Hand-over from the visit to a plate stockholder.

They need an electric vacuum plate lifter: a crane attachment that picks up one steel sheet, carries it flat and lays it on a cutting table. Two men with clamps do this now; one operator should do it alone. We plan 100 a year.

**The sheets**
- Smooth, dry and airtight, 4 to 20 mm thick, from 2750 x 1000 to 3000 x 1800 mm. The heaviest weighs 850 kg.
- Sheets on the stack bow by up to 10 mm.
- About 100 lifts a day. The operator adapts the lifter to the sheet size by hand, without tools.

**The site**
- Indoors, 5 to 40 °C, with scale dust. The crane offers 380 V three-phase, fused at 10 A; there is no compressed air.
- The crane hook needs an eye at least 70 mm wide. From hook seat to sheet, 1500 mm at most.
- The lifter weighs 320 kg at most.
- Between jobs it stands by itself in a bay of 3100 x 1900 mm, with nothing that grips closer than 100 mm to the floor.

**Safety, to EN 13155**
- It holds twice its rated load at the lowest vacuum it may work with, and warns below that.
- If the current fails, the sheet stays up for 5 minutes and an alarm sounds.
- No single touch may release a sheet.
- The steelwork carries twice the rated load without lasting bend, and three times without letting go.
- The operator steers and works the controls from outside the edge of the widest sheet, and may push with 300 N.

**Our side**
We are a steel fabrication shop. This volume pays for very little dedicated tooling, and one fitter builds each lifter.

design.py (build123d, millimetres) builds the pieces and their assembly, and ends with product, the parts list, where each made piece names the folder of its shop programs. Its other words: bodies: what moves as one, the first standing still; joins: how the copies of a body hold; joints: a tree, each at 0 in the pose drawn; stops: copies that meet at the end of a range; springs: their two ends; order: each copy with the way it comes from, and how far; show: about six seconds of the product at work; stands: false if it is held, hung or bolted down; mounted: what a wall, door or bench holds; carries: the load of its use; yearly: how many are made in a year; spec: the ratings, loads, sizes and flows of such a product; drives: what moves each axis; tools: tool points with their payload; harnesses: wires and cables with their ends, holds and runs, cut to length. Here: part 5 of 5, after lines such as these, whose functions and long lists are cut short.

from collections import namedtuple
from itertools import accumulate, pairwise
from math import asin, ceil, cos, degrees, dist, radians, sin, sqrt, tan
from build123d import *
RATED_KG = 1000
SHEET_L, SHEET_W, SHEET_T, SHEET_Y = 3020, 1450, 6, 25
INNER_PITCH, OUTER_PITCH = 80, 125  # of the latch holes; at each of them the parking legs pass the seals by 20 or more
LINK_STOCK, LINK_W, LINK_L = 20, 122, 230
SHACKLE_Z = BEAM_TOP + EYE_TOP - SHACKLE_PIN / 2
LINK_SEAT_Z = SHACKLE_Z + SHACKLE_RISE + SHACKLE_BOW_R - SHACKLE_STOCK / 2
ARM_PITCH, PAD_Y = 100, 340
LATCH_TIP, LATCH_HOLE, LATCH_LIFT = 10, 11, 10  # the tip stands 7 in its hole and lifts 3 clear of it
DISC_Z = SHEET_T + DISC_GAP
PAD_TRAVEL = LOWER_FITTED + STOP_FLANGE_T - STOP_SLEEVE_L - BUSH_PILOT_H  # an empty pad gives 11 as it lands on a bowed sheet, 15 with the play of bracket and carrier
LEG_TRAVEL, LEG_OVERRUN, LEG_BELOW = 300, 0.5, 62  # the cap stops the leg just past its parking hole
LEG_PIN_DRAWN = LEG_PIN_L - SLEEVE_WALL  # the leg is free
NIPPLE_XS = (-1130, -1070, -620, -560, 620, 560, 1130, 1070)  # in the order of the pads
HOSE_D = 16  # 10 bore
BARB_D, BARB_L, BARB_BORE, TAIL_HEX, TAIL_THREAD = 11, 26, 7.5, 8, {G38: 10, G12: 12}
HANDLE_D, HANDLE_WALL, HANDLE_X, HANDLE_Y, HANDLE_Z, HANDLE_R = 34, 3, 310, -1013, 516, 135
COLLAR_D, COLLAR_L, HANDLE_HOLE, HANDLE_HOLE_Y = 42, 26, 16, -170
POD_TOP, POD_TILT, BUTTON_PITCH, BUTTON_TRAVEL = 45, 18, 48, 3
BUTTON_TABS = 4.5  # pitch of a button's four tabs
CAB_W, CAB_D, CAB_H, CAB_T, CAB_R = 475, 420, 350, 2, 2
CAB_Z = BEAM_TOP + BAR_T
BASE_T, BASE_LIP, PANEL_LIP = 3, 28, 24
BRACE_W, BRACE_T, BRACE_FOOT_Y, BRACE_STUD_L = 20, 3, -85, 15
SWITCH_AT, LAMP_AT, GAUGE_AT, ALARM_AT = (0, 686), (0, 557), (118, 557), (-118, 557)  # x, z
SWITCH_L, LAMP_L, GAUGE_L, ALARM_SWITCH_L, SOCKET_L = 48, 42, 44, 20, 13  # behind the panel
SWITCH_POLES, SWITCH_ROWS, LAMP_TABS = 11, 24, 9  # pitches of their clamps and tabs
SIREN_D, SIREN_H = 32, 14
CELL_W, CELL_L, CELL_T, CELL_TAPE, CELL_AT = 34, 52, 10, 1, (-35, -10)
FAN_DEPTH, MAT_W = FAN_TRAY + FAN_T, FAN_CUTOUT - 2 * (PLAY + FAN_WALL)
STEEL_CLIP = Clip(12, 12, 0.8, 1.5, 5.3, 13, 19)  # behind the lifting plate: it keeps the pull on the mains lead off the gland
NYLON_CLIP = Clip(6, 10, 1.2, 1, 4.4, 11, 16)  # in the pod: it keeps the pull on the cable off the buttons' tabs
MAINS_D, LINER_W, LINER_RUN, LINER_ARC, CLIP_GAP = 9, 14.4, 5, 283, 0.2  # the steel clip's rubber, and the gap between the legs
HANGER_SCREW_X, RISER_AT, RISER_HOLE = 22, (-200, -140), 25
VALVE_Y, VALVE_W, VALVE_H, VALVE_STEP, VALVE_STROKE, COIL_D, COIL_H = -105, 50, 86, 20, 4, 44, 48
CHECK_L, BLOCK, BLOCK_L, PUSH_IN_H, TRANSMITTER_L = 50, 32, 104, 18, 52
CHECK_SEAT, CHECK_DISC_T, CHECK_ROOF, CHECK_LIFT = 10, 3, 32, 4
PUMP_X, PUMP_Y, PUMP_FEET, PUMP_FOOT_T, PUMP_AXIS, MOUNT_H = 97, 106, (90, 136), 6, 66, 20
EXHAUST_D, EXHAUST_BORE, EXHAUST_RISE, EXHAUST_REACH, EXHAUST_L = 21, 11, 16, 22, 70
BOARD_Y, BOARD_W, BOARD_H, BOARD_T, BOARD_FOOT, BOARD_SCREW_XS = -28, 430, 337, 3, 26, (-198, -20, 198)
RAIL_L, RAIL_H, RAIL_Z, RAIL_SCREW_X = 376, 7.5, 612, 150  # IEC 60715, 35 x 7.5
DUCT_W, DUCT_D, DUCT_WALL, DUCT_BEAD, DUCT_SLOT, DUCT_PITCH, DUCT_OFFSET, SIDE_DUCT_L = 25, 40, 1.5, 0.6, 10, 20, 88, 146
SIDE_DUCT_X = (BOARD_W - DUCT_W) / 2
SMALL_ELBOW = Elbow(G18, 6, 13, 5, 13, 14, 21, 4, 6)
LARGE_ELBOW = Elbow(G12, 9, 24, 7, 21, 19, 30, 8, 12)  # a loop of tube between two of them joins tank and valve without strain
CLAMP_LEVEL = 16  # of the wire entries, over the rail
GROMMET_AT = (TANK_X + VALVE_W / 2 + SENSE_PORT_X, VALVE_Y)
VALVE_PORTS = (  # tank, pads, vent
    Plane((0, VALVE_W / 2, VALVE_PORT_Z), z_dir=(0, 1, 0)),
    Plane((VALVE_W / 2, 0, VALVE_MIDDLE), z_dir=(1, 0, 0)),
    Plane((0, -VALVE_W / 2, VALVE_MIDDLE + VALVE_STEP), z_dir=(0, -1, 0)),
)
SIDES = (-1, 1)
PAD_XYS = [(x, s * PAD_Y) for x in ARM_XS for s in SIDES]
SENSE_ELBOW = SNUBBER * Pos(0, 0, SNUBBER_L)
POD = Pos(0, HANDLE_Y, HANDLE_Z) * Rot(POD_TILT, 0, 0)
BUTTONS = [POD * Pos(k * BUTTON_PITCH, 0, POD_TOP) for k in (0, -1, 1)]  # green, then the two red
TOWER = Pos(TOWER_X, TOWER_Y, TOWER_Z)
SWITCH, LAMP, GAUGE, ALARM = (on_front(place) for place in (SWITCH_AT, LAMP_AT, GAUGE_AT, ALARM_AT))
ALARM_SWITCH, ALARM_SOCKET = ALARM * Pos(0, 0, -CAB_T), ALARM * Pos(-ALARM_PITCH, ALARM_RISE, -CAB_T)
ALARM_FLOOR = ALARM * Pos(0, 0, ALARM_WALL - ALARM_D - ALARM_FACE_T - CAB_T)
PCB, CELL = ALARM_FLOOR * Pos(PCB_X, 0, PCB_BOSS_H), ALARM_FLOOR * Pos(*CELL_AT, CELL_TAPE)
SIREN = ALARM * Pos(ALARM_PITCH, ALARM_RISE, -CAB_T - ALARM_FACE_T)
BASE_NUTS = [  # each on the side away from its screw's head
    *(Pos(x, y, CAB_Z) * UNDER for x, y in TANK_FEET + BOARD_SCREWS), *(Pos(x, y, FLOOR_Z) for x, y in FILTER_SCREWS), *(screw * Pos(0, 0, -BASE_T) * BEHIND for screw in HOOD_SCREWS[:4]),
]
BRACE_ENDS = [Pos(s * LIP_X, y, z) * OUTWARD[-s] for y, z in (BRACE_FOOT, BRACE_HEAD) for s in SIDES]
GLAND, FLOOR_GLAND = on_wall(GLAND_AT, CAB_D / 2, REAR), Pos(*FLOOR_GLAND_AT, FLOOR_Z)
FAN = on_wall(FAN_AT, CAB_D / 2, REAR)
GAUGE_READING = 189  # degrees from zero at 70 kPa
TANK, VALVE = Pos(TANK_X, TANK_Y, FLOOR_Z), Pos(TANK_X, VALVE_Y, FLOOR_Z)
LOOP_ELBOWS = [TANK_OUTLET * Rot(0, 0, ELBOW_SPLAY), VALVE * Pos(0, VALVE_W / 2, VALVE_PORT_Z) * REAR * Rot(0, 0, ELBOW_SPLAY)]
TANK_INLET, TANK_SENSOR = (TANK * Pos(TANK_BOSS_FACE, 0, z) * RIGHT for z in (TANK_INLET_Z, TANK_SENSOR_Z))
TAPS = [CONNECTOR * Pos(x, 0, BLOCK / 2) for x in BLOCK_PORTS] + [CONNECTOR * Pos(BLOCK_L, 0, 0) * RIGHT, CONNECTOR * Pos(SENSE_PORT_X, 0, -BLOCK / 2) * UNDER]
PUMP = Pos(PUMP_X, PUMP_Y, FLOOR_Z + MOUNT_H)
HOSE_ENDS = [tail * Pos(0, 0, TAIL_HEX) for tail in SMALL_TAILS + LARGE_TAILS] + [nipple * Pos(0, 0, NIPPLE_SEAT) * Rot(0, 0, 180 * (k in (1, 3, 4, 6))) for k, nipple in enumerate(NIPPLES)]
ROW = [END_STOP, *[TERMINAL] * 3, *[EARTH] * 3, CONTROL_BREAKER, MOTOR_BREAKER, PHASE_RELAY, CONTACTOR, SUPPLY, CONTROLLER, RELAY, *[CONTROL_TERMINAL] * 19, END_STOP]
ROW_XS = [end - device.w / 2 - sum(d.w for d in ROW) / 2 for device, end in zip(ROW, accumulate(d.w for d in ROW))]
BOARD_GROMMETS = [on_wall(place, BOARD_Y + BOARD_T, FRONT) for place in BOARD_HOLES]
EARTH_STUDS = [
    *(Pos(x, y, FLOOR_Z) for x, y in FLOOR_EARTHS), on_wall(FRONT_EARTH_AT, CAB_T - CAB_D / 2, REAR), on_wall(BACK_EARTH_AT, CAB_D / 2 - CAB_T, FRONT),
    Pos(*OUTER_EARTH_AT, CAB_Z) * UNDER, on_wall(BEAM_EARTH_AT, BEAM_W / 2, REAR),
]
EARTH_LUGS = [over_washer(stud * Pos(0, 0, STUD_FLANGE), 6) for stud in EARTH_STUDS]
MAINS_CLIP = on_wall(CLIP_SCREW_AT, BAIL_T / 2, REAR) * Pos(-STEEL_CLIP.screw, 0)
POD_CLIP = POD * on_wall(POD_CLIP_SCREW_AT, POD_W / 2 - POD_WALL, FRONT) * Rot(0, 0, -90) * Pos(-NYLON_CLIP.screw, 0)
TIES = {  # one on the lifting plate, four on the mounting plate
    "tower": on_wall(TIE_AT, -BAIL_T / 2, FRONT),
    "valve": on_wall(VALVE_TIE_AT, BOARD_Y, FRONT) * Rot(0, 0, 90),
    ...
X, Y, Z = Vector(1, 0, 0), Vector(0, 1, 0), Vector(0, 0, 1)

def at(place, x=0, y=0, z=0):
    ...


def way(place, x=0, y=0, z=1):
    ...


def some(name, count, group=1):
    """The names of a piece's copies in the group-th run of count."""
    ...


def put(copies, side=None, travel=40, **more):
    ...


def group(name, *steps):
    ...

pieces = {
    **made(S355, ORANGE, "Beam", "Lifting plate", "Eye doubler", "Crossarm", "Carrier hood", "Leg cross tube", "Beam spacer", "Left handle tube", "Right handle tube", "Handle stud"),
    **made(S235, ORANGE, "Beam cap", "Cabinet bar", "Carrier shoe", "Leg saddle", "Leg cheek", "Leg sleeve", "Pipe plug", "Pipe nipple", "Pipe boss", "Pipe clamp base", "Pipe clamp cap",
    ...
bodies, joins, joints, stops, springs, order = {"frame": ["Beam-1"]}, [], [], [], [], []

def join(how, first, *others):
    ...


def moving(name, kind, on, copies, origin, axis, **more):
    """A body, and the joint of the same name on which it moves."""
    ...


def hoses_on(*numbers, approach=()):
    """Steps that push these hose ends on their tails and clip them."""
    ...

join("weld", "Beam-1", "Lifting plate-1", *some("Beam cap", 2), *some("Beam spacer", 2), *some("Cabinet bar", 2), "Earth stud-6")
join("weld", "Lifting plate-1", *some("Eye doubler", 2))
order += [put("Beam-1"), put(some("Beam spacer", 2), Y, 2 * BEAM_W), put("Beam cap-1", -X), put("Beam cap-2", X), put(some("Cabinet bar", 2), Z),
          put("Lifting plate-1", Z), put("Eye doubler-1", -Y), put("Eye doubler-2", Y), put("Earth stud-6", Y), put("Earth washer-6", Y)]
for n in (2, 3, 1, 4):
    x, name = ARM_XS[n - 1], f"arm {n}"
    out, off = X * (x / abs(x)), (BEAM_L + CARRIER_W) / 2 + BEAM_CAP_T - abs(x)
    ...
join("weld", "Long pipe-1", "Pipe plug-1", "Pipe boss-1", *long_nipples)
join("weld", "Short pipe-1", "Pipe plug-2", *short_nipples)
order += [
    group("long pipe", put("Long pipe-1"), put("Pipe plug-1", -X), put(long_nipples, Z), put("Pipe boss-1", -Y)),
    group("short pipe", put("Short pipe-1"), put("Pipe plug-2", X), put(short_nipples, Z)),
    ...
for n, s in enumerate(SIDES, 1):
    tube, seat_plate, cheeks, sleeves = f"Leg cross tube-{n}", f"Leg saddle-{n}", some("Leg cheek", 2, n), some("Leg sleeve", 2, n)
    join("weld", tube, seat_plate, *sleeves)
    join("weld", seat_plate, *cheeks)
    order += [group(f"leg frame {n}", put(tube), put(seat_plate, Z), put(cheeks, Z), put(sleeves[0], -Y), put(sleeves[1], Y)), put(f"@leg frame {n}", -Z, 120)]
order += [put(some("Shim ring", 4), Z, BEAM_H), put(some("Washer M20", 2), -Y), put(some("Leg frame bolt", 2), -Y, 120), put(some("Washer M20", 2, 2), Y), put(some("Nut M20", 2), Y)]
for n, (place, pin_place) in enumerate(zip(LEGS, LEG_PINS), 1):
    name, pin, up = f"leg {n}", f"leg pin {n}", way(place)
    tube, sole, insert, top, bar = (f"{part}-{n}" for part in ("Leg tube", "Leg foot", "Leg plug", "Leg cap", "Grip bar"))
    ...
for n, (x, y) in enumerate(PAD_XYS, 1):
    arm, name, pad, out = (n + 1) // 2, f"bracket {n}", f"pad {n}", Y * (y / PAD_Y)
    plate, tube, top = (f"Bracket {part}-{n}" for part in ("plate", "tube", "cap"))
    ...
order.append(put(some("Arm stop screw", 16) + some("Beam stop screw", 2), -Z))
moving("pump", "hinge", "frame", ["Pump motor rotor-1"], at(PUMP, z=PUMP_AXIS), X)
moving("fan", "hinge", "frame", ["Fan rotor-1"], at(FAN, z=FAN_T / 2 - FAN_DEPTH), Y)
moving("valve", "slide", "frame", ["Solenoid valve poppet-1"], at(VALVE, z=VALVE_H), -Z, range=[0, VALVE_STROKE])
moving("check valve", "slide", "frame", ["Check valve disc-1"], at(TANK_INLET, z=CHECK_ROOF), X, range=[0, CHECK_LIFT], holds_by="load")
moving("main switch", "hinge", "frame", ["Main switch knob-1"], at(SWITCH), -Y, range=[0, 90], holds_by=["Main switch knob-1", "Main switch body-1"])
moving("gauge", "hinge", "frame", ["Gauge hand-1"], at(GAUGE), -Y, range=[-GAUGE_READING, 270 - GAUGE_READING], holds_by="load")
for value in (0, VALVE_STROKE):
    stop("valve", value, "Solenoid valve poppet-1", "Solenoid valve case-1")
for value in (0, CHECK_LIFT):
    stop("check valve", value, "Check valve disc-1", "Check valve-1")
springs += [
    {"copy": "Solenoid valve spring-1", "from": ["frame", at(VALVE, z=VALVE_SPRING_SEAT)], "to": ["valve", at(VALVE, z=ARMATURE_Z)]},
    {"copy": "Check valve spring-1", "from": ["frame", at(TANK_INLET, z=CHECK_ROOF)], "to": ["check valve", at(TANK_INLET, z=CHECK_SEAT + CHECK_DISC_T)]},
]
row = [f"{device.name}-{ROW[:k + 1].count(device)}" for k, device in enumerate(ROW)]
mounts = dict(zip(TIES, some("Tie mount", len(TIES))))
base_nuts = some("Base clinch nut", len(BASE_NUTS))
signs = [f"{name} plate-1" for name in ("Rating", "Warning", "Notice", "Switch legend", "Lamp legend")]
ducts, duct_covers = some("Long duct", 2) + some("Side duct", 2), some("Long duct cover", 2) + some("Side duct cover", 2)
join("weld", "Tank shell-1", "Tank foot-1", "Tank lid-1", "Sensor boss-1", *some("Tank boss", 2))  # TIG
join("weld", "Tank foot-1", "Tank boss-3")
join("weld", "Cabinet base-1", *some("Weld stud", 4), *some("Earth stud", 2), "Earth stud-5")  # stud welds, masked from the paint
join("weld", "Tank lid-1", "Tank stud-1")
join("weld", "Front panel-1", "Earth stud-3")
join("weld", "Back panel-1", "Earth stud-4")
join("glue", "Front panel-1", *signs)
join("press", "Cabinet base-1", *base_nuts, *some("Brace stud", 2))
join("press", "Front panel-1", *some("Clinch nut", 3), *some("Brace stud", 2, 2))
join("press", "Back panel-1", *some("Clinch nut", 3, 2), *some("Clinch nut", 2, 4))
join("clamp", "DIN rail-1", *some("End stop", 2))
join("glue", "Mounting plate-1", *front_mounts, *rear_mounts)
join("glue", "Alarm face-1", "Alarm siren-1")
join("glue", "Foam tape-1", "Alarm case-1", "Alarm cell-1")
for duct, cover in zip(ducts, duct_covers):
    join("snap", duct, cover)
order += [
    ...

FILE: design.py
    group("front panel", put("Front panel-1"), put("Earth stud-3", Y), put(some("Clinch nut", 3), Z, 10), put("Brace stud-3", -X), put("Brace stud-4", X), put("Earth washer-3", Y), put(signs, -Y),
          put(["Main switch bezel-1", "Main switch knob-1"], -Y), put("Main switch body-1", Y),
          put(["Power lamp body-1", "Power lamp lens-1"], -Y, 60), put("Power lamp nut-1", Y, 60),
          put(["Gauge case-1", "Gauge dial-1", "Gauge hand-1", "Gauge window-1"], -Y, 60), put(some("Gauge screw", 3), -Y), put(some("Gauge nut", 3), Y),
          put("@alarm", Y), put(some("Alarm screw", 4), -Y)),
    group("back panel", put("Back panel-1"), put("Earth stud-4", -Y), put(some("Clinch nut", 3, 2), Z, 10), put("Clinch nut-7", X, 10), put("Clinch nut-8", -X, 10), put("Earth washer-4", -Y),
          put("Cable gland-1", Y), put("Gland nut-1", -Y), put(["Fan frame-1", "Fan rotor-1"], Y, FAN_DEPTH + 10), put(some("Fan screw", 4), Y), put(some("Fan nut", 4), -Y, FAN_DEPTH + 10),
          put("Fan filter mat-1", Y), put("Fan louvre-1", Y)),
    group("cabinet", put("Cabinet base-1"), put([*some("Weld stud", 4), "Earth stud-5"], -Z), put(some("Earth stud", 2), Z), *(put(nut, way(place), 10) for nut, place in zip(base_nuts, BASE_NUTS)),
          put("Brace stud-1", -X), put("Brace stud-2", X), put([*some("Earth washer", 2), "Grommet-1", "Hose grommet-1", "Floor gland-1"], Z), put("Floor gland nut-1", -Z),
          put(some("Pump mount", 4), Z), put(some("Washer M6", 4), -Z), put(some("Nut M6", 4), -Z),
          put(["Pump motor case-1", "Pump motor rotor-1"], Z), put(some("Pump screw", 4), Z), put("Exhaust elbow-1", Z), put("Hose tail-11", Z),
          put("@tank", Z, 220), put(some("Tank screw", 4), Z),
          put("Filter hanger-1", -Z), put(some("Filter screw", 2), -Z), put(["Filter head-1", "Filter element-1", "Filter bowl-1"], -Z, 60),
          put("Feed tail-2", X), put("Feed tail-3", -X), *hoses_on(10, 11),
          put("@switchgear", Z, 340), put("Plate screw-1", path=[Z * 40, -X * 80]), put(some("Plate screw", 3)[1:], path=[Z * 40, X * 300]),
          put("Plate stay-1", Z), put(some("Stay screw", 2), Y), put("Stay washer-1", Z), put("Stay nut-1", Z),
          put("Loop elbow-1", -Y), put("@valve", -Y, 180), put(some("Valve screw", 2), -Z), *hoses_on(9, 14),  # the valve goes in and out by the front, with tank and switchgear in place
          put("@back panel", Y, 60), put(some("Panel screw", 3, 2), -Z), put("Exhaust pipe-1", Y, EXHAUST_L + 10), put("Pump silencer-1", Y)),
    put("@cabinet", path=[[0, 0, 30], [0, -520, 0]]), put([*some("Washer M8", 4), "Earth washer-5"], -Z), put(some("Nut M8", 4), -Z),
]

# Handle and signal tower
caps = ["Green button-1", "Red button-1", "Red button-2"]
for n, (name, place) in enumerate(zip(("grip button", "release button 1", "release button 2"), BUTTONS)):
    moving(name, "slide", "frame", [caps[n]], at(place), -way(place), range=[0, BUTTON_TRAVEL])
join("weld", "Pod-1", *some("Pod end", 2), "Pod guard-1")
join("weld", "Left handle tube-1", "Pod end-1", "Handle stud-1")
join("weld", "Right handle tube-1", "Pod end-2", "Handle stud-2")
join("glue", "Lifting plate-1", mounts["tower"])
tower = ["Tower base-1", *some("Tower white tier", 2), "Tower green tier-1", *some("Tower red tier", 2), *some("Tower ring", 5), "Tower cap-1"]
order += [
    group("handle", put("Pod-1"), put("Pod end-1", -X), put("Pod end-2", X), put("Pod guard-1", way(POD)),
          put("Left handle tube-1", -X), put("Right handle tube-1", X), put(some("Handle stud", 2), Y)),
    put("@handle", -Y, 60), put(some("Washer M18", 2), Y), put(some("Nut M18", 2), Y), put("Handle grommet-1", -Z),
    put(["Tower bracket-1", mounts["tower"]], -Y), put(some("Tower screw", 2), -Y), put(tower, Z), put(some("Nut M4", 3), -Z),
    put(["Mains clip-1", "Mains clip liner-1"], Y), put("Clip screw-1", Y),
    *(put([body, cap], way(POD), 50) for body, cap in zip(some("Button body", 3), caps)), put(some("Button nut", 3), -way(POD), 80),
    put("Pod clip screw-1", -way(POD_CLIP)), *(put(copy, path=[way(POD_CLIP, z=12), way(POD, z=-50)]) for copy in ("Pod clip-1", "Pod clip nut-1")),
]

# Hoses on their tails, then the covers and the rigging
tails = some("Hose tail", 11) + some("Feed tail", 3) + some("Pipe nipple", 8)
for n, tail in enumerate(tails, 1):
    join("clamp", f"Hose clip-{n}", f"Hose end-{n}")
    join("press", f"Hose end-{n}", tail)
order += hoses_on(*range(1, 9), 13, *range(15, 23)) + hoses_on(12, approach=[[0, -60, 0], [0, 0, 300]])
# The pin also rolls in the plate's slot, and the link swings every way in the bow
moving("shackle", "hinge", "frame", ["Shackle bow-1", "Shackle pin-1"], [0, 0, SHACKLE_Z], Y, range=[-30, 30], slack=True)
moving("link", "hinge", "shackle", ["Master link-1"], [0, 0, LINK_SEAT_Z - LINK_STOCK / 2], X, slack=True)
order += [
    put("Pod lid-1", -way(POD)), put(some("Pod screw", 2), -way(POD)),
    # Every clamp on the rail is wired from the open front; then the panel goes on, and is plugged in from above
    put(duct_covers[0], path=[[0, -6, 0], [0, 0, 26], [-CAB_W, 0, 0]]), put(duct_covers[1:], -Y), put("@front panel", -Y, 80), put(some("Panel screw", 3), -Z),
    *(put(f"Panel brace-{n}", path=[-X * s * BRACE_STUD_L, Y * PANEL_LIP, X * s * 10, Z * CAB_H]) for n, s in enumerate(SIDES, 1)),
    *(put(nut, path=[way(place, z=BRACE_STUD_L), Z * CAB_H]) for nut, place in zip(some("Brace nut", 2), BRACE_ENDS)),
    *(put(nut, path=[way(place, z=BRACE_STUD_L), Y * PANEL_LIP, Z * CAB_H]) for nut, place in zip(some("Brace nut", 2, 2), BRACE_ENDS[2:])),
    *(put(copy, way(stud), 20) for stud, *copies in zip(EARTH_STUDS, some("Earth washer", len(EARTH_STUDS), 2), some("Earth nut", len(EARTH_STUDS))) for copy in copies),
    put("Cabinet hood-1", -Y, CAB_D + 40),  # it slides on from the front, between the handle's tubes
    *(put(some(f"Hood {part}", 6)[k::2], X * s) for k, s in enumerate(SIDES) for part in ("washer", "screw")),  # the toothed washers earth it, on spots masked from the paint
    group("rigging", put("Shackle bow-1"), put("Master link-1", path=[[0, 0, -130], [0, 100, 0]])), put("@rigging", Z, 100), put("Shackle pin-1", Y, 80),
]


def hose(name, first, second, length, *points):
    """Wire-reinforced vacuum hose between two of the hose ends."""
    ends = {key: {"on": tails[n - 1], "by": "fitting", "at": at(HOSE_ENDS[n - 1], z=BARB_L), "out": way(HOSE_ENDS[n - 1])} for key, n in (("a", first), ("b", second))}
    return {"name": name, "ends": ends, "runs": [["a", length, *points, "b"]], "cables": [{"kind": "clear PVC hose", "d": HOSE_D, "from": "a", "to": "b"}]}


def pad_hose(n):
    """Arches from the manifold down to a front pad, or over the beam to a rear one."""
    x, (port, y, _) = NIPPLE_XS[n - 1], at(HOSE_ENDS[n - 1])
    if y < 0:
        return hose(f"Pad hose {n}", 14 + n, n, 665, [x, -130, 468], [(x + port) / 2, -270, 345])
    return hose(f"Pad hose {n}", 14 + n, n, 750, [x, 20, 474], [(x + port) / 2, 185, 447], [port, 310, 305])


def tube(name, kind, d, fitting, tap, other, port, length, *points, out=Y, after="Panel screw-1"):
    """Pushed into its fitting on the connector block at the bench, and later into the port of the gauge or of the manifold."""
    ends = {"a": {"on": fitting, "by": "fitting", "at": at(tap, z=PUSH_IN_H), "out": way(tap)}, "b": {"on": other, "by": "fitting", "at": port, "out": out, "after": after}}
    return {"name": name, "after": "Valve screw-1", "ends": ends, "runs": [["a", length, *points, "b"]], "cables": [{"kind": kind, "d": d, "from": "a", "to": "b"}]}


UPPER, LOWER = 1, -1
WIRE_Y, TRUNK_Y = BOARD_Y - RAIL_H - CLAMP_LEVEL, BOARD_Y - 14  # of the clamps, and of the bundle in the ducts


def clamps(copy, side, count, first=1):
    """Ferrules in upper or lower clamps side by side, from the first one of this copy toward +x."""
    device, x = ROW[row.index(copy)], ROW_XS[row.index(copy)]
    x += (first + count / 2 - 1 - (device.upper if side == UPPER else device.lower) / 2) * device.pitch
    return {"on": copy, "by": "ferrule", "at": [x, WIRE_Y, RAIL_Z + side * device.h / 2], "out": Z * side, "row": X, "pitch": device.pitch}


def slot(end):
    """The middle of the duct's slot that lies nearest to an end."""
    return (end["at"][0] // DUCT_PITCH + 0.5) * DUCT_PITCH


def from_below(x):
    """Points that lead a cable across the lower duct, through the two slots at x, to its terminals."""
    return [[x, WIRE_Y - 6, RAIL_Z - DUCT_OFFSET + s * (DUCT_W / 2 + 3)] for s in SIDES]


def loom(side, ends, leads, beyond=(), **holds):
    """Wires in the upper and lower duct, joined by the left (-1) or right (1) one; each end branches off through a slot.
    leads: for the ends off the rail, their duct, slot, length and points; beyond: runs that go on from those, by holds of their own, to further ends."""
    runs, branches = [*beyond], {UPPER: {}, LOWER: {}}
    for key, end in ends.items():
        if any(key == run[-1] for run in beyond):
            continue
        level = leads[key][0] if key in leads else round(end["out"].Z)
        z = RAIL_Z + level * DUCT_OFFSET
        x, length, *points = leads[key][1:] if key in leads else (slot(end), 0, [slot(end), WIRE_Y, z - level * (DUCT_W / 2 + 3)])
        length = length or round(sum((Vector(b) - Vector(a)).length for a, b in pairwise([(x, TRUNK_Y, z), *points, end["at"]]))) - 4
        branches[level].setdefault(x, []).append([length, *points, key])
    stations = [(level, x) for level in (UPPER, LOWER) for x in sorted(branches[level], reverse=side != level)]
    for last in (0, -1):  # a single end at the trunk's tip branches off at the station before
        level, x = stations[last]
        if len(branches[level][x]) == 1:
            del stations[last]
            (length, *rest), before = branches[level][x][0], stations[last][1]
            branches[level][before].append([length + abs(x - before) - 2, [x, TRUNK_Y, RAIL_Z + level * DUCT_OFFSET], *rest])
    for n, (level, x) in enumerate(stations):
        holds[f"n{n}"] = {"at": [x, TRUNK_Y, RAIL_Z + level * DUCT_OFFSET], "along": X}
        runs += [{"via": [f"n{n}", *branch], "dressed": True} for branch in branches[level][x]]
    for n, ((level, a), (other, b)) in enumerate(pairwise(stations)):
        if level == other:
            runs.append({"via": [f"n{n}", abs(b - a), f"n{n + 1}"], "in": ducts[level == UPPER]})
        else:
            turns = [[side * SIDE_DUCT_X, TRUNK_Y, RAIL_Z + k * DUCT_OFFSET] for k in (UPPER, LOWER)]
            runs.append({"via": [f"n{n}", 2 * (SIDE_DUCT_X + DUCT_OFFSET) - side * (a + b) - 12, *turns, f"n{n + 1}"], "dressed": True})
    return {"ends": ends, "holds": holds, "runs": runs}


def net(name, wire, amps, *pins):
    """Wires from each pin to the next; where two meet, they share a twin ferrule."""
    return [[name, a, b, wire, amps] for a, b in pairwise(pins)]


def cores(nets, colours, amps, pins=(1, 2, 3, 4, 5, 6)):
    return [[name, str(k), str(pin), colour, amps] for k, (name, colour, pin) in enumerate(zip(nets, colours, pins), 1)]


def sensor_cable(name, copy, place, terminals, signal, length, *points, **plug):
    """M12, A-coded: 1 supply, 3 return, 4 signal."""
    return {"name": name, "after": "Valve screw-1",
            "ends": {"sensor": {"on": copy, "by": "M12 4", "at": at(place, z=TRANSMITTER_L), "out": way(place), "keyed": "label", **plug}, "x": terminals},
            "runs": [["sensor", length, *points, "x"]],
            "cables": [{"kind": "3x0.34 black cable", "d": 4.3, "from": "x", "to": "sensor", "cores": cores(("+24V", "0V", signal), ("brown", "blue", "black"), 0.02, (1, 3, 4))}]}


def earth_lug(n, out):
    place = EARTH_LUGS[n - 1]
    return {"on": f"Earth stud-{n}", "by": "ring M6", "at": at(place), "out": out, "row": way(place)}


def tie(key, height, along):
    """A cable tie on one of the mounts; height: of the bundle's middle over the wall."""
    return {"tie": mounts[key], "at": at(TIES[key], z=height), "along": along}


# 380 V three-phase, 0.8 A, from a socket on the crane that is fused with 10 A, by the mains lead to terminals 1-3, then by the panel's plug through the main switch:
#   pump motor, 180 W 0.6 A: motor breaker, contactor, motor cable; the phase relay watches the breaker's outlet
#   power supply, 24 V DC 2.5 A: control breaker
#   earth: the rail joins the three earth terminals; from them to motor, power supply and its 0 V, front panel and cabinet base, and on to frame and back panel
# 24 V DC, 1.3 A at most, in wire for 600 V, as it shares the ducts with the phases; controller and sensors have a 0 V wire of their own.
# The impulse valve, 10 W, stays as it was put when the power goes. Its windings are fed by the buttons themselves, on the plus side, so that no fault to earth can work them:
#   grip winding: ARMED, which the alarm gives only while it is on and its cell passes the load test; green button, control terminals 11 and 1, valve cable, 0 V
#   release winding: +24V, the make contacts of both red buttons in series, control terminal 15, Q2, control terminal 3, valve cable, 0 V
#   the pod cable, from control terminals 10-15, runs inside the right handle tube
# The controller:
#   I1 green button; I2 and I5 the break contacts of the left and right red button; I6 the release winding; I4 READY from the phase relay
#   I3 SAFE from the alarm: ARMED, and 53 kPa at the alarm's own sensor
#   I7 pad sensor and I8 tank sensor, 1 V at no vacuum to 10 V at 100 kPa, 0.027 kPa a count: control terminals 4-6 and 7-9, M12 cables
#   Q1, fed by READY: contactor coil, 3 W. Off at 74 kPa in the tank, or in thin air above 62 once it gains under 0.5 kPa in 5 s; on again 4 kPa lower.
#      Off after 60 s of running under 10 kPa, until a button is pressed
#   Q2 closes when both red buttons, free before, have gone down within 0.5 s of each other and stayed for 1 s, with I1 off; it opens 0.5 s after either is let go
#   Q3, fed by SAFE: green, 4 W, and the lamp relay, whose break contact lights red in all other cases: control terminals 16-19, tower cable; the white tiers are spare.
#      It needs READY, no fault, and a leak test of this grip passed in this or the last pause of the pump: the pads lose under 0.5 kPa in some 10 s of it, which leaves 5 minutes from 70 to 53 kPa.
#      A lower restart lengthens the 10 s in proportion, to 34 s at 58. Air that warms again only delays green. Green goes out 2 kPa under the restart
#   Q4 the tower's buzzer: at a fault, and whenever the pads have over 3 kPa without green, but for the first 90 s of a grip that has had no green yet. No button mutes it
#   faults that end with their cause: one red button down alone for 2 s, or both for 10 s
#   faults that hold until the main switch is turned off, and keep the pump running from grip to release: a sensor under 0.7 V or over 9.3 V;
#      with SAFE, pads under 50 kPa or over 4 kPa off the tank for 3 s; I6 other than Q2 and both buttons together
#   power lamp and filter fan, 5.5 W, straight from the supply
# 3.7 V from the alarm's own cell, charged from the 24 V or from 5 V at its socket. The siren sounds under 53 kPa and when the 24 V fail;
#   nothing silences it but its own sensor, when that finds under 3 kPa and so no load on the pads
PHASES, POWER_CORES, SIGNAL_CORES = ("L1", "L2", "L3"), ("brown", "black", "grey", "green-yellow"), ("brown", "white", "green", "yellow", "grey", "pink")
FEED, BRANCH, EARTHING, CONTROL, FINE = "1.5 mm2 black 600 V", "0.75 mm2 black 600 V", "1.5 mm2 green-yellow 600 V", "0.5 mm2 blue thin-wall 600 V", "AWG22 blue thin-wall 600 V"
BUTTON_ENDS = dict(zip(("green", "left", "right"), zip(some("Button body", 3), BUTTONS)))
MAINS_IN = clamps("Terminal-1", LOWER, 3)
STRIPS = {"valve": (1, 3), "pad": (4, 3), "tank": (7, 3), "pod": (10, 6), "tower": (16, 4)}  # each cable's first control terminal, and how many it takes
VALVE_OUT, PAD_IN, TANK_IN, POD_IN, TOWER_OUT = (clamps(f"Control terminal-{n}", LOWER, count) for n, count in STRIPS.values())
POD_NETS = {"ARMED": ["green.1"], "GRIP": ["green.2"], "+24V": ["left.1", "right.3", "left.3"], "LEFT": ["left.4"], "RIGHT": ["right.4"], "BOTH": ["right.2"]}  # each core's tabs: 1 and 2 make, 3 and 4 break
PANEL_ON = {"after": "Panel screw-1"}
PANEL_PLUG = {"by": "Mega-Fit 2x3", "at": [-70, -120, SWITCH_AT[1]], "row": Y, **PANEL_ON}
harnesses = [
    *(pad_hose(n) for n in range(1, 9)),
    hose("Feed hose", 12, 13, 365, [405, -145, 268], [340, -180, 272], [280, -180, 302], [213, -170, 340]),
    {**hose("Riser hose", 14, 9, 568, [-70, -160, 337], [-150, -145, 328], [*RISER_AT, CAB_Z], [-200, -135, 490], [-138, -120, 553]), "after": "Hose clip-14"},
    {**hose("Pump hose", 10, 11, 152, [150, 83, 633]), "after": "Hose clip-11"},
    {"name": "Tank loop", "after": "Valve screw-1",
     "ends": {key: {"on": copy, "by": "fitting", "at": at(place, LARGE_ELBOW.reach, 0, LARGE_ELBOW.rise), "out": way(place, 1, 0, 0)} for key, copy, place in zip("ab", some("Loop elbow", 2), LOOP_ELBOWS)},
     "runs": [["a", 185, [-22, -57, 454], "b"]], "cables": [{"kind": "blue PU hose", "d": LARGE_ELBOW.tube, "from": "a", "to": "b"}]},
    tube("Gauge tube", "blue PU hose", 6, "Tube fitting-1", TAPS[3], "Gauge case-1", at(GAUGE, z=-GAUGE_L), 205, [92, -108, 455], [117, -120, 528]),
    tube("Manifold tube", "black PU hose", 6, "Tube fitting-2", TAPS[4], "Tube elbow-1", at(SENSE_ELBOW, SMALL_ELBOW.reach, 0, SMALL_ELBOW.rise), 92, [*GROMMET_AT, CAB_Z], out=X, after="Nut M8-1"),
    {"name": "Mains lead", "after": "Mains clip-1",  # it goes on past the hook to its plug
     "ends": {"crane": {"by": "open", "at": [-112, 130, 1340], "out": [0.27, -0.2, -0.94]}, "strip": {"by": "strip", "at": at(TIES["feed"], 0, 28, 13), "along": Z},
              "x": MAINS_IN, "pe": clamps("Earth terminal-1", LOWER, 1)},
     "holds": {"clip": {"by": "Mains clip liner-1", "at": at(MAINS_CLIP, z=STEEL_CLIP.loop / 2 + STEEL_CLIP.t), "along": -Z},
               "gland": {"by": "Cable gland-1", "at": at(GLAND, z=8), "along": -Y}, "wrap": {"at": [-226, 80, 430], "along": [0, -0.6, -0.8]}, "inside": tie("feed", 11, Z)},
     "runs": [["crane", 552, [-35, 70, 1080], "clip", 675, [-20, 45, 765], [-240, 70, 755], [-270, 200, 660], [-245, 275, 605], "gland", 236, "wrap"],
              {"via": ["wrap", 215, [-227, 5, 396], [-208, -45, 402], "inside"],
               "cover": "spiral"},  # keeps the edges of tank foot and mounting plate off the sheath
              ["inside", 28, "strip", 100, *from_below(-170), "x"],
              ["strip", 135, [-188, -46, 506], [-187, -54, 542], [-168, -64, 560], "pe"]],  # the earth core is the longest, and lets go last
     "wires": [*([phase, f"strip.{k}", f"x.{k}", f"1.5 mm2 {POWER_CORES[k - 1]} 600 V", 0.8] for k, phase in enumerate(PHASES, 1)), *net("PE", EARTHING, 0, "strip.4", "pe.1")],
     "cables": [{"kind": "4x1.5 black rubber mains cable 450 V", "d": MAINS_D, "from": "crane", "to": "strip", "cores": cores((*PHASES, "PE"), POWER_CORES, 0.8)}]},
    {"name": "Power wiring", "after": "Pump silencer-1",
     **loom(-1, {
         "x": clamps("Terminal-1", UPPER, 3), "pe": clamps("Earth terminal-1", UPPER, 3), "pe low": clamps("Earth terminal-2", LOWER, 2),
         "f2": clamps("Control breaker-1", UPPER, 2), "f2 out": clamps("Control breaker-1", LOWER, 2),
         "f1": clamps("Motor breaker-1", UPPER, 3), "f1 out": clamps("Motor breaker-1", LOWER, 3),
         "k1": clamps("Contactor-1", UPPER, 3), "k1 out": clamps("Contactor-1", LOWER, 3), "psu": clamps("Power supply-1", LOWER, 3),
         "phases": clamps("Phase relay-1", UPPER, 3), "minus": clamps("Power supply-1", UPPER, 1, 5),
         "plug": {**PANEL_PLUG, "out": -X, "mates": "Switch lead.plug", "fitted_in_place": True}, "floor": earth_lug(1, X), "panel": {**earth_lug(3, -X), **PANEL_ON},
         "strip": {"by": "strip", "at": [-10, WIRE_Y, 500], "along": Z}, "motor": {"on": "Pump motor case-1", "by": "lead", "at": at(PUMP, -15, -32, PUMP_AXIS + 74), "out": -Y},
     }, {
         "plug": (UPPER, -110, 128, [-110, WIRE_Y, 682], [-114, -76, 674], [-122, -102, 680], [-108, -120, 686]),
         "panel": (UPPER, -150, 0, [-150, WIRE_Y - 8, 682], [-150, -86, 672], [-156, -175, 670]),
         "floor": (LOWER, -150, 0, [-150, TRUNK_Y, 500], [-158, -42, 430], [-166, -70, 402]),
         "strip": (LOWER, -10, 0),
     }, [["strip", 152, at(BOARD_GROMMETS[0]), [18, 2, 467], "tie", 155, [100, -4, 505], [90, 28, 542], "motor"]], tie=tie("motor", 10, X)),
     "wires": [
         *(wire for k, phase in enumerate(PHASES, 1) for wire in (
             *net(phase, FEED, 0.8, f"x.{k}", f"plug.{k}"),
             *net(f"{phase}A", FEED, 0.8, f"plug.{3 + k}", f"f1.{k}", *[f"f2.{k}"] * (k < 3)),
             *net(f"{phase}B", BRANCH, 0.6, f"f1 out.{k}", f"k1.{k}", f"phases.{k}"),
             *net("UVW"[k - 1], f"0.75 mm2 {POWER_CORES[k - 1]} 600 V", 0.6, f"k1 out.{k}", f"strip.{k}"))),
         *net("L1C", BRANCH, 0.2, "f2 out.1", "psu.1"), *net("L2C", BRANCH, 0.2, "f2 out.2", "psu.2"),
         *net("PE", EARTHING, 0, "pe.1", "panel.1"), *net("PE", EARTHING, 0, "pe.2", "psu.3"), *net("PE", EARTHING, 0, "pe low.1", "floor.1"),
         *net("PE", "0.75 mm2 green-yellow 600 V", 0, "pe low.2", "strip.4"), *net("PE>0V", EARTHING, 0, "pe.3", "minus.1")],
     "cables": [{"kind": "4x0.75 grey cable 450 V", "d": 6.5, "from": "motor", "to": "strip", "cores": cores(("U", "V", "W", "PE"), POWER_CORES, 0.6)}]},
    {"name": "Switch lead", "after": "Main switch body-1",
     "ends": {"plug": {**PANEL_PLUG, "out": X, "mates": "Power wiring.plug"},
              **{key: {"on": "Main switch body-1", "by": "ferrule", "at": at(SWITCH, 0, y, -CAB_T - SWITCH_L), "out": Y, "row": X, "pitch": SWITCH_POLES}
                 for key, y in (("s", SWITCH_ROWS / 2), ("s out", -SWITCH_ROWS / 2))}},
     "runs": [{"via": ["plug", 78, [-14, -125, z], key], "dressed": True} for key, z in (("s", 696), ("s out", 676))],
     "wires": [wire for k, phase in enumerate(PHASES, 1) for wire in (*net(phase, FEED, 0.8, f"plug.{k}", f"s.{k}"), *net(f"{phase}A", FEED, 0.8, f"s out.{k}", f"plug.{3 + k}"))]},
    {"name": "Back panel earth", "after": "Panel screw-4", "ends": {"floor": earth_lug(2, -X), "panel": earth_lug(4, -Z)},
     "runs": [["floor", 110, [170, 180, 405], "panel"]], "wires": net("PE", EARTHING, 0, "floor.1", "panel.1")},
    {"name": "Frame earth", "after": "Nut M8-1", "ends": {"floor": earth_lug(5, -Y), "beam": earth_lug(6, Z)},
     "runs": [["floor", 100, "beam"]], "wires": net("PE", "4 mm2 green-yellow 600 V", 0, "floor.1", "beam.1")},

    {"name": "Control wiring", "after": "Pump silencer-1",
     **loom(1, {
         "phases": clamps("Phase relay-1", LOWER, 2), "coil": clamps("Contactor-1", UPPER, 2, 4), "psu": clamps("Power supply-1", UPPER, 4),
         "plc": clamps("Controller-1", UPPER, 2), "i14": clamps("Controller-1", UPPER, 4, 3), "i58": clamps("Controller-1", UPPER, 4, 7),
         "q12": clamps("Controller-1", LOWER, 4), "q34": clamps("Controller-1", LOWER, 4, 5),
         "k2": clamps("Lamp relay-1", UPPER, 2), "k2 low": clamps("Lamp relay-1", LOWER, 2),  # 11 and 12 above; A1 and A2 below
         **{key: clamps(f"Control terminal-{n}", UPPER, count) for key, (n, count) in STRIPS.items()},
         "lamp": {"on": "Power lamp body-1", "by": "spade 2.8", "at": at(LAMP, z=-LAMP_L), "out": Y, "row": X, "pitch": LAMP_TABS, **PANEL_ON},
         "alarm": {"board": "Alarm board-1", "ref": "J3", **PANEL_ON},
         "fan": {"on": "Fan frame-1", "by": "lead", "at": at(FAN, 52, -40, -FAN_DEPTH), "out": -Y, "row": Z, "pitch": 2},
     }, {
         "lamp": (LOWER, 30, 135, [30, WIRE_Y - 8, 542], [22, -91, 552]),
         "alarm": (LOWER, -10, 160, [-10, WIRE_Y - 8, 542], [-20, -95, 552], [-62, -130, 564]),
         "fan": (UPPER, 90, 83, [90, TRUNK_Y, 682], at(BOARD_GROMMETS[2]), [100, -14, 672], "tie", 192, [160, 10, 676], [146, 100, 688]),
     }, tie=tie("fan", 8, X)),
     "wires": [
         *net("+24V", CONTROL, 0.3, "phases.1", "psu.1", "plc.1", "pad.1", "tank.1"), *net("0V", CONTROL, 0.2, "psu.3", "plc.2", "pad.2", "tank.2"),
         *net("+24V", CONTROL, 0.9, "lamp.1", "psu.2", "q34.3", "k2.1", "pod.3", "fan.1"), *net("0V", CONTROL, 0.8, "fan.2", "coil.2", "psu.4", "valve.2", "tower.1", "k2 low.2", "lamp.2"),
         *net("+24V", FINE, 0.75, "lamp.1", "alarm.1"), *net("0V>GND", FINE, 0.15, "lamp.2", "alarm.2"),
         *net("SAFE", FINE, 0.2, "alarm.3", "q34.1", "i14.3"), *net("ARMED", FINE, 0.42, "alarm.4", "pod.1"),
         *net("READY", CONTROL, 0.13, "phases.2", "q12.1", "i14.4"), *net("PUMP", CONTROL, 0.13, "q12.2", "coil.1"),
         *net("GRIP", CONTROL, 0.42, "i14.1", "pod.2", "valve.1"), *net("LEFT", CONTROL, 0.01, "pod.4", "i14.2"), *net("RIGHT", CONTROL, 0.01, "pod.5", "i58.1"),
         *net("BOTH", CONTROL, 0.42, "pod.6", "q12.3"), *net("VENT", CONTROL, 0.42, "q12.4", "valve.3", "i58.2"),
         *net("GREEN", CONTROL, 0.2, "q34.2", "k2 low.1", "tower.2"), *net("RED", CONTROL, 0.17, "k2.2", "tower.3"), *net("HORN", CONTROL, 0.04, "q34.4", "tower.4"),
         *net("PADS", CONTROL, 0.01, "pad.3", "i58.3"), *net("TANK", CONTROL, 0.01, "tank.3", "i58.4")]},
    sensor_cable("Pad sensor cable", "Vacuum sensor-2", TAPS[2], PAD_IN, "PADS", 252, [60, -95, 502], [104, -70, 478], *from_below(127.5), exit=X),
    sensor_cable("Tank sensor cable", "Vacuum sensor-1", TANK_SENSOR, TANK_IN, "TANK", 360, [128, 50, 595], [132, 8, 520], at(BOARD_GROMMETS[1]), *from_below(132.5)),
    {"name": "Alarm sensor cable", "after": "Valve screw-1",
     "ends": {"sensor": {"on": "Alarm sensor-1", "by": "M8 3", "at": at(TAPS[1], z=TRANSMITTER_L), "out": Z, "exit": -Y}, "j": {"board": "Alarm board-1", "ref": "J5", **PANEL_ON}},
     "runs": [["sensor", 90, "j"]],
     "cables": [{"kind": "3x0.14 black cable", "d": 3.5, "from": "j", "to": "sensor", "cores": cores(("+3V3", "GND", "SENSE"), ("brown", "blue", "black"), 0.002, (1, 3, 4))}]},
    {"name": "Valve cable", "after": "Valve screw-1",
     "ends": {"coil": {"on": "Solenoid valve case-1", "by": "lead", "at": at(VALVE, 14, -COIL_D / 2 - 14, VALVE_H + COIL_H / 2), "out": X}, "x": VALVE_OUT},
     "holds": {"tie": tie("valve", 9, X)},
     "runs": [["coil", 335, [-68, -143, 470], [-30, -142, 405], [18, -115, 398], [30, -50, 445], "tie", 145, *from_below(110), "x"]],
     "cables": [{"kind": "3x0.5 grey cable", "d": 5.1, "from": "x", "to": "coil", "cores": cores(("GRIP", "0V", "VENT"), SIGNAL_CORES, 0.42)}]},
    {"name": "Pod and tower cables", "after": "Nut M4-1",
     "ends": {"x pod": POD_IN, "x tower": TOWER_OUT, "tower": {"on": "Tower base-1", "by": "lead", "at": at(TOWER), "out": -Z},
              "strip": {"by": "strip", "at": at(POD_CLIP, 0, -16, NYLON_CLIP.loop / 2 + NYLON_CLIP.t), "along": -X},
              **{key: {"on": body, "by": "solder", "at": at(place, z=-37), "out": -way(place), "row": X, "pitch": BUTTON_TABS} for key, (body, place) in BUTTON_ENDS.items()}},
     "holds": {"gland": {"by": "Floor gland-1", "at": at(FLOOR_GLAND, z=8), "along": -Z}, "tie": tie("tower", 12, Z),
               "clip": {"by": "Pod clip-1", "at": at(POD_CLIP, z=NYLON_CLIP.loop / 2 + NYLON_CLIP.t), "along": -X, "after": "Pod clip-1"}},
     "runs": [["gland", 225, *from_below(150), "x pod"], ["gland", 218, *from_below(170), "x tower"],
              ["gland", 190, [232, -78, 355], "tie"], ["tie", 305, [270, -30, 560], "tower"],
              ["tie", 1302, [300, -110, 480], [HANDLE_X, HANDLE_HOLE_Y, HANDLE_Z - 15], [HANDLE_X, HANDLE_HOLE_Y - 60, HANDLE_Z],
               *(at(Pos(HANDLE_X - HANDLE_R, HANDLE_Y + HANDLE_R, HANDLE_Z) * Rot(0, 0, -turn), HANDLE_R) for turn in (0, 30, 60, 90)), "clip", 16, "strip"],
              ["strip", 50, "green"], ["strip", 78, "left"], ["strip", 100, "right"]],
     "cables": [{"kind": "6x0.34 grey PUR cable", "d": NYLON_CLIP.loop, "from": "x pod", "to": "strip", "cores": cores(POD_NETS, SIGNAL_CORES, 0.42)},
                {"kind": "4x0.5 grey cable", "d": 5.7, "from": "x tower", "to": "tower", "cores": cores(("0V", "GREEN", "RED", "HORN"), ("white", "green", "brown", "yellow"), 0.17)}],
     "wires": [*(wire for k, (name, colour) in enumerate(zip(POD_NETS, SIGNAL_CORES), 1) for wire in net(name, f"0.34 mm2 {colour}", 0.42, f"strip.{k}", *POD_NETS[name])),
               *net("HALF", "0.34 mm2 blue", 0.42, "left.2", "right.1")]},
    {"name": "Siren lead", "after": "Alarm cell-1",
     "ends": {"j": {"board": "Alarm board-1", "ref": "J4"}, "siren": {"on": "Alarm siren-1", "by": "lead", "at": at(SIREN, 0, -SIREN_D / 2, -SIREN_H / 2), "out": -Z, "row": X, "pitch": 2}},
     "runs": [["j", 60, "siren"]],
     "wires": [*net("VSW", "AWG26 red", 0.25, "j.1", "siren.1"), *net("BUZZ", "AWG26 black", 0.25, "j.3", "siren.2")]},
    {"name": "Charging lead", "after": "Alarm cell-1",
     "ends": {"j": {"board": "Alarm board-1", "ref": "J1"}, "socket": {"on": "Charging socket-1", "by": "solder", "at": at(ALARM_SOCKET, z=-SOCKET_L), "out": Y, "row": Z, "pitch": 3.5}},
     "runs": [["j", 85, "socket"]],
     "wires": [*net("VIN", "AWG24 red", 1, "j.1", "socket.1"), *net("GND", "AWG24 black", 1, "j.2", "socket.2")]},
    {"name": "Cell lead", "after": "Alarm cell-1",
     "ends": {"j": {"board": "Alarm board-1", "ref": "BT1"}, "cell": {"on": "Alarm cell-1", "by": "lead", "at": at(CELL, 8, CELL_L / 2, CELL_T / 2), "out": Z, "row": X, "pitch": 2}},
     "runs": [["j", 55, "cell"]],
     "wires": [*net("VBAT", "AWG24 red", 1, "j.1", "cell.1"), *net("GND", "AWG24 black", 1, "j.2", "cell.2"), *net("TEMP", "AWG24 yellow", 0.001, "j.3", "cell.3")]},
    {"name": "Alarm switch lead", "after": "Alarm cell-1",
     "ends": {"j": {"board": "Alarm board-1", "ref": "J2"}, "switch": {"on": "Alarm switch-1", "by": "solder", "at": at(ALARM_SWITCH, z=-ALARM_SWITCH_L), "out": Y, "row": X, "pitch": 2.4}},
     "runs": [["j", 65, at(ALARM_FLOOR, -6, -22, 20), at(ALARM_FLOOR, -12, -8, 10), "switch"]],
     "wires": [[name, f"j.{k}", f"switch.{k}", f"AWG26 {colour}", 0.26] for k, (name, colour) in enumerate((("VBAT", "red"), ("VSW", "orange"), ("LIT", "white"), ("GND", "black")), 1)]},
]


def every(name, numbers, value):
    return {f"{name} {n}": value for n in numbers}


def pumping(turns):
    return {"pump": 360 * turns, "fan": 360 * turns}


ALL_LATCHES, PADS, FOUR, RED = range(1, 13), range(1, 9), range(1, 5), (1, 2)
LANDED, EMPTY = 39, 31.5  # the pads rise so far when the lifter is set down, and when it hangs without a load
HOISTED = 200  # the crane takes it off the sheet
# The vacuum holds the sheet on the pads, and it lies loose only once they are vented
moving("sheet", "slide", "frame", ["Steel sheet-1"], [0, 0, SHEET_T], -Z, range=[-PAD_TRAVEL, HOISTED], after=every("pad", PADS, PAD_TRAVEL), loose=True)
order.append(put("Steel sheet-1", -Z))
show = [
    # Land the sheet, vent the pads with both red buttons and hoist away
    {"move": {**pumping(3), **every("pad", PADS, LANDED), "sheet": -LANDED}, "seconds": 0.5},
    {"move": {**every("release button", RED, BUTTON_TRAVEL), "valve": VALVE_STROKE, "gauge": -GAUGE_READING}, "seconds": 0.4},
    {"move": {**every("release button", RED, 0), **every("pad", PADS, EMPTY), "sheet": HOISTED}, "seconds": 0.6},
    # Switch off, lower the parking legs, move arms and pads to the holes nearest to the legs, and bring all back
    {"move": {"main switch": 90, **every("latch", ALL_LATCHES, LATCH_LIFT), **every("leg pin", FOUR, LEG_PIN_DRAWN)}, "seconds": 0.4},
    {"move": {**every("leg", FOUR, LEG_TRAVEL), **every("arm", (2, 3), 2 * INNER_PITCH), **every("arm", (1, 4), -OUTER_PITCH), **every("bracket", PADS, -ARM_PITCH)}, "seconds": 1.3},
    {"move": {**every("leg", FOUR, 0), **every("arm", FOUR, 0), **every("bracket", PADS, 0)}, "seconds": 1.3},
    {"move": {"main switch": 0, **every("latch", ALL_LATCHES, 0), **every("leg pin", FOUR, 0)}, "seconds": 0.4},
    # Charge the tank, come down on the sheet, grip it with the green button and lift
    {"move": {**pumping(4), "check valve": CHECK_LIFT}, "seconds": 0.2},
    {"move": {**pumping(6), **every("pad", PADS, LANDED), "sheet": -LANDED}, "seconds": 0.5},
    {"move": {**pumping(8), "grip button": BUTTON_TRAVEL, "valve": 0, "gauge": 0}, "seconds": 0.3},
    {"move": {**pumping(11), "grip button": 0, "check valve": 0, **every("pad", PADS, 0), "sheet": 0}, "seconds": 0.5},
]

product = {
    "name": "Electric vacuum plate lifter, 1000 kg",
    "yearly": 100,
    "pieces": pieces,
    "bodies": bodies,
    "joins": joins,
    "joints": joints,
    "stops": stops,
    "springs": springs,
    "drives": [
        {"joint": "pump", "by": ["Pump motor case-1", "Pump motor rotor-1"], "rated": 0.61, "peak": 1.4, "speed": 16800, "brake": False},
        {"joint": "fan", "by": ["Fan frame-1", "Fan rotor-1"], "rated": 0.005, "peak": 0.01, "speed": 16200, "brake": False},
        {"joint": "valve", "by": ["Solenoid valve case-1", "Solenoid valve poppet-1"], "rated": 30, "peak": 45, "speed": 130, "brake": False},
    ],
    "tools": [{"on": f"Pad disc-{n}", "at": [x, y, DISC_Z], "payload_kg": RATED_KG / len(PADS)} for n, (x, y) in enumerate(PAD_XYS, 1)],
    "carries": [{"on": some("Pad disc", 8), "newtons": RATED_KG * 9.81}],
    "stands": False,  # it hangs at work; parked, it stands on its four legs
    "mounted": ["Master link-1"],  # on the crane's hook
    "harnesses": harnesses,
    "order": order,
    "show": show,
    "spec": {
        "grams": 282000,
        "volts": 380,
        "watts": 300,
        "loads": [{"on": f"Pad disc-{n}", "newtons": RATED_KG * 9.81 / len(PADS), "way": -Z} for n in (1, 4)] + [{"in": "Tank shell-1", "bar": -0.85}],
        "flows": [  # pads to the tank's loop, vent to pads, tank to pump
            {"of": "vacuum", "bar": -0.7, "in": at(TAPS[0], z=TAIL_HEX), "out": at(LOOP_ELBOWS[1], LARGE_ELBOW.reach - 5, 0, LARGE_ELBOW.rise), "open": {"valve": 0}, "shut": {"valve": VALVE_STROKE}, "bore": 4},
            {"of": "air", "bar": 0.7, "in": at(VALVE * VALVE_PORTS[2].location), "out": at(TAPS[0], z=TAIL_HEX), "open": {"valve": VALVE_STROKE}, "shut": {"valve": 0}, "bore": 4},
            {"of": "vacuum", "bar": -0.85, "in": at(TANK_INLET), "out": at(TANK_INLET, z=CHECK_L), "open": {"check valve": CHECK_LIFT}, "shut": {"check valve": 0}, "bore": 4},
        ],
        "mates": [["Pad disc-1", "G3/8 port"], ["Tank boss-3", "G1/2 port"], ["Sensor boss-1", "G1/4 port"], ["Front panel-1", "22 hole", at(LAMP), -Y]],
    },
}
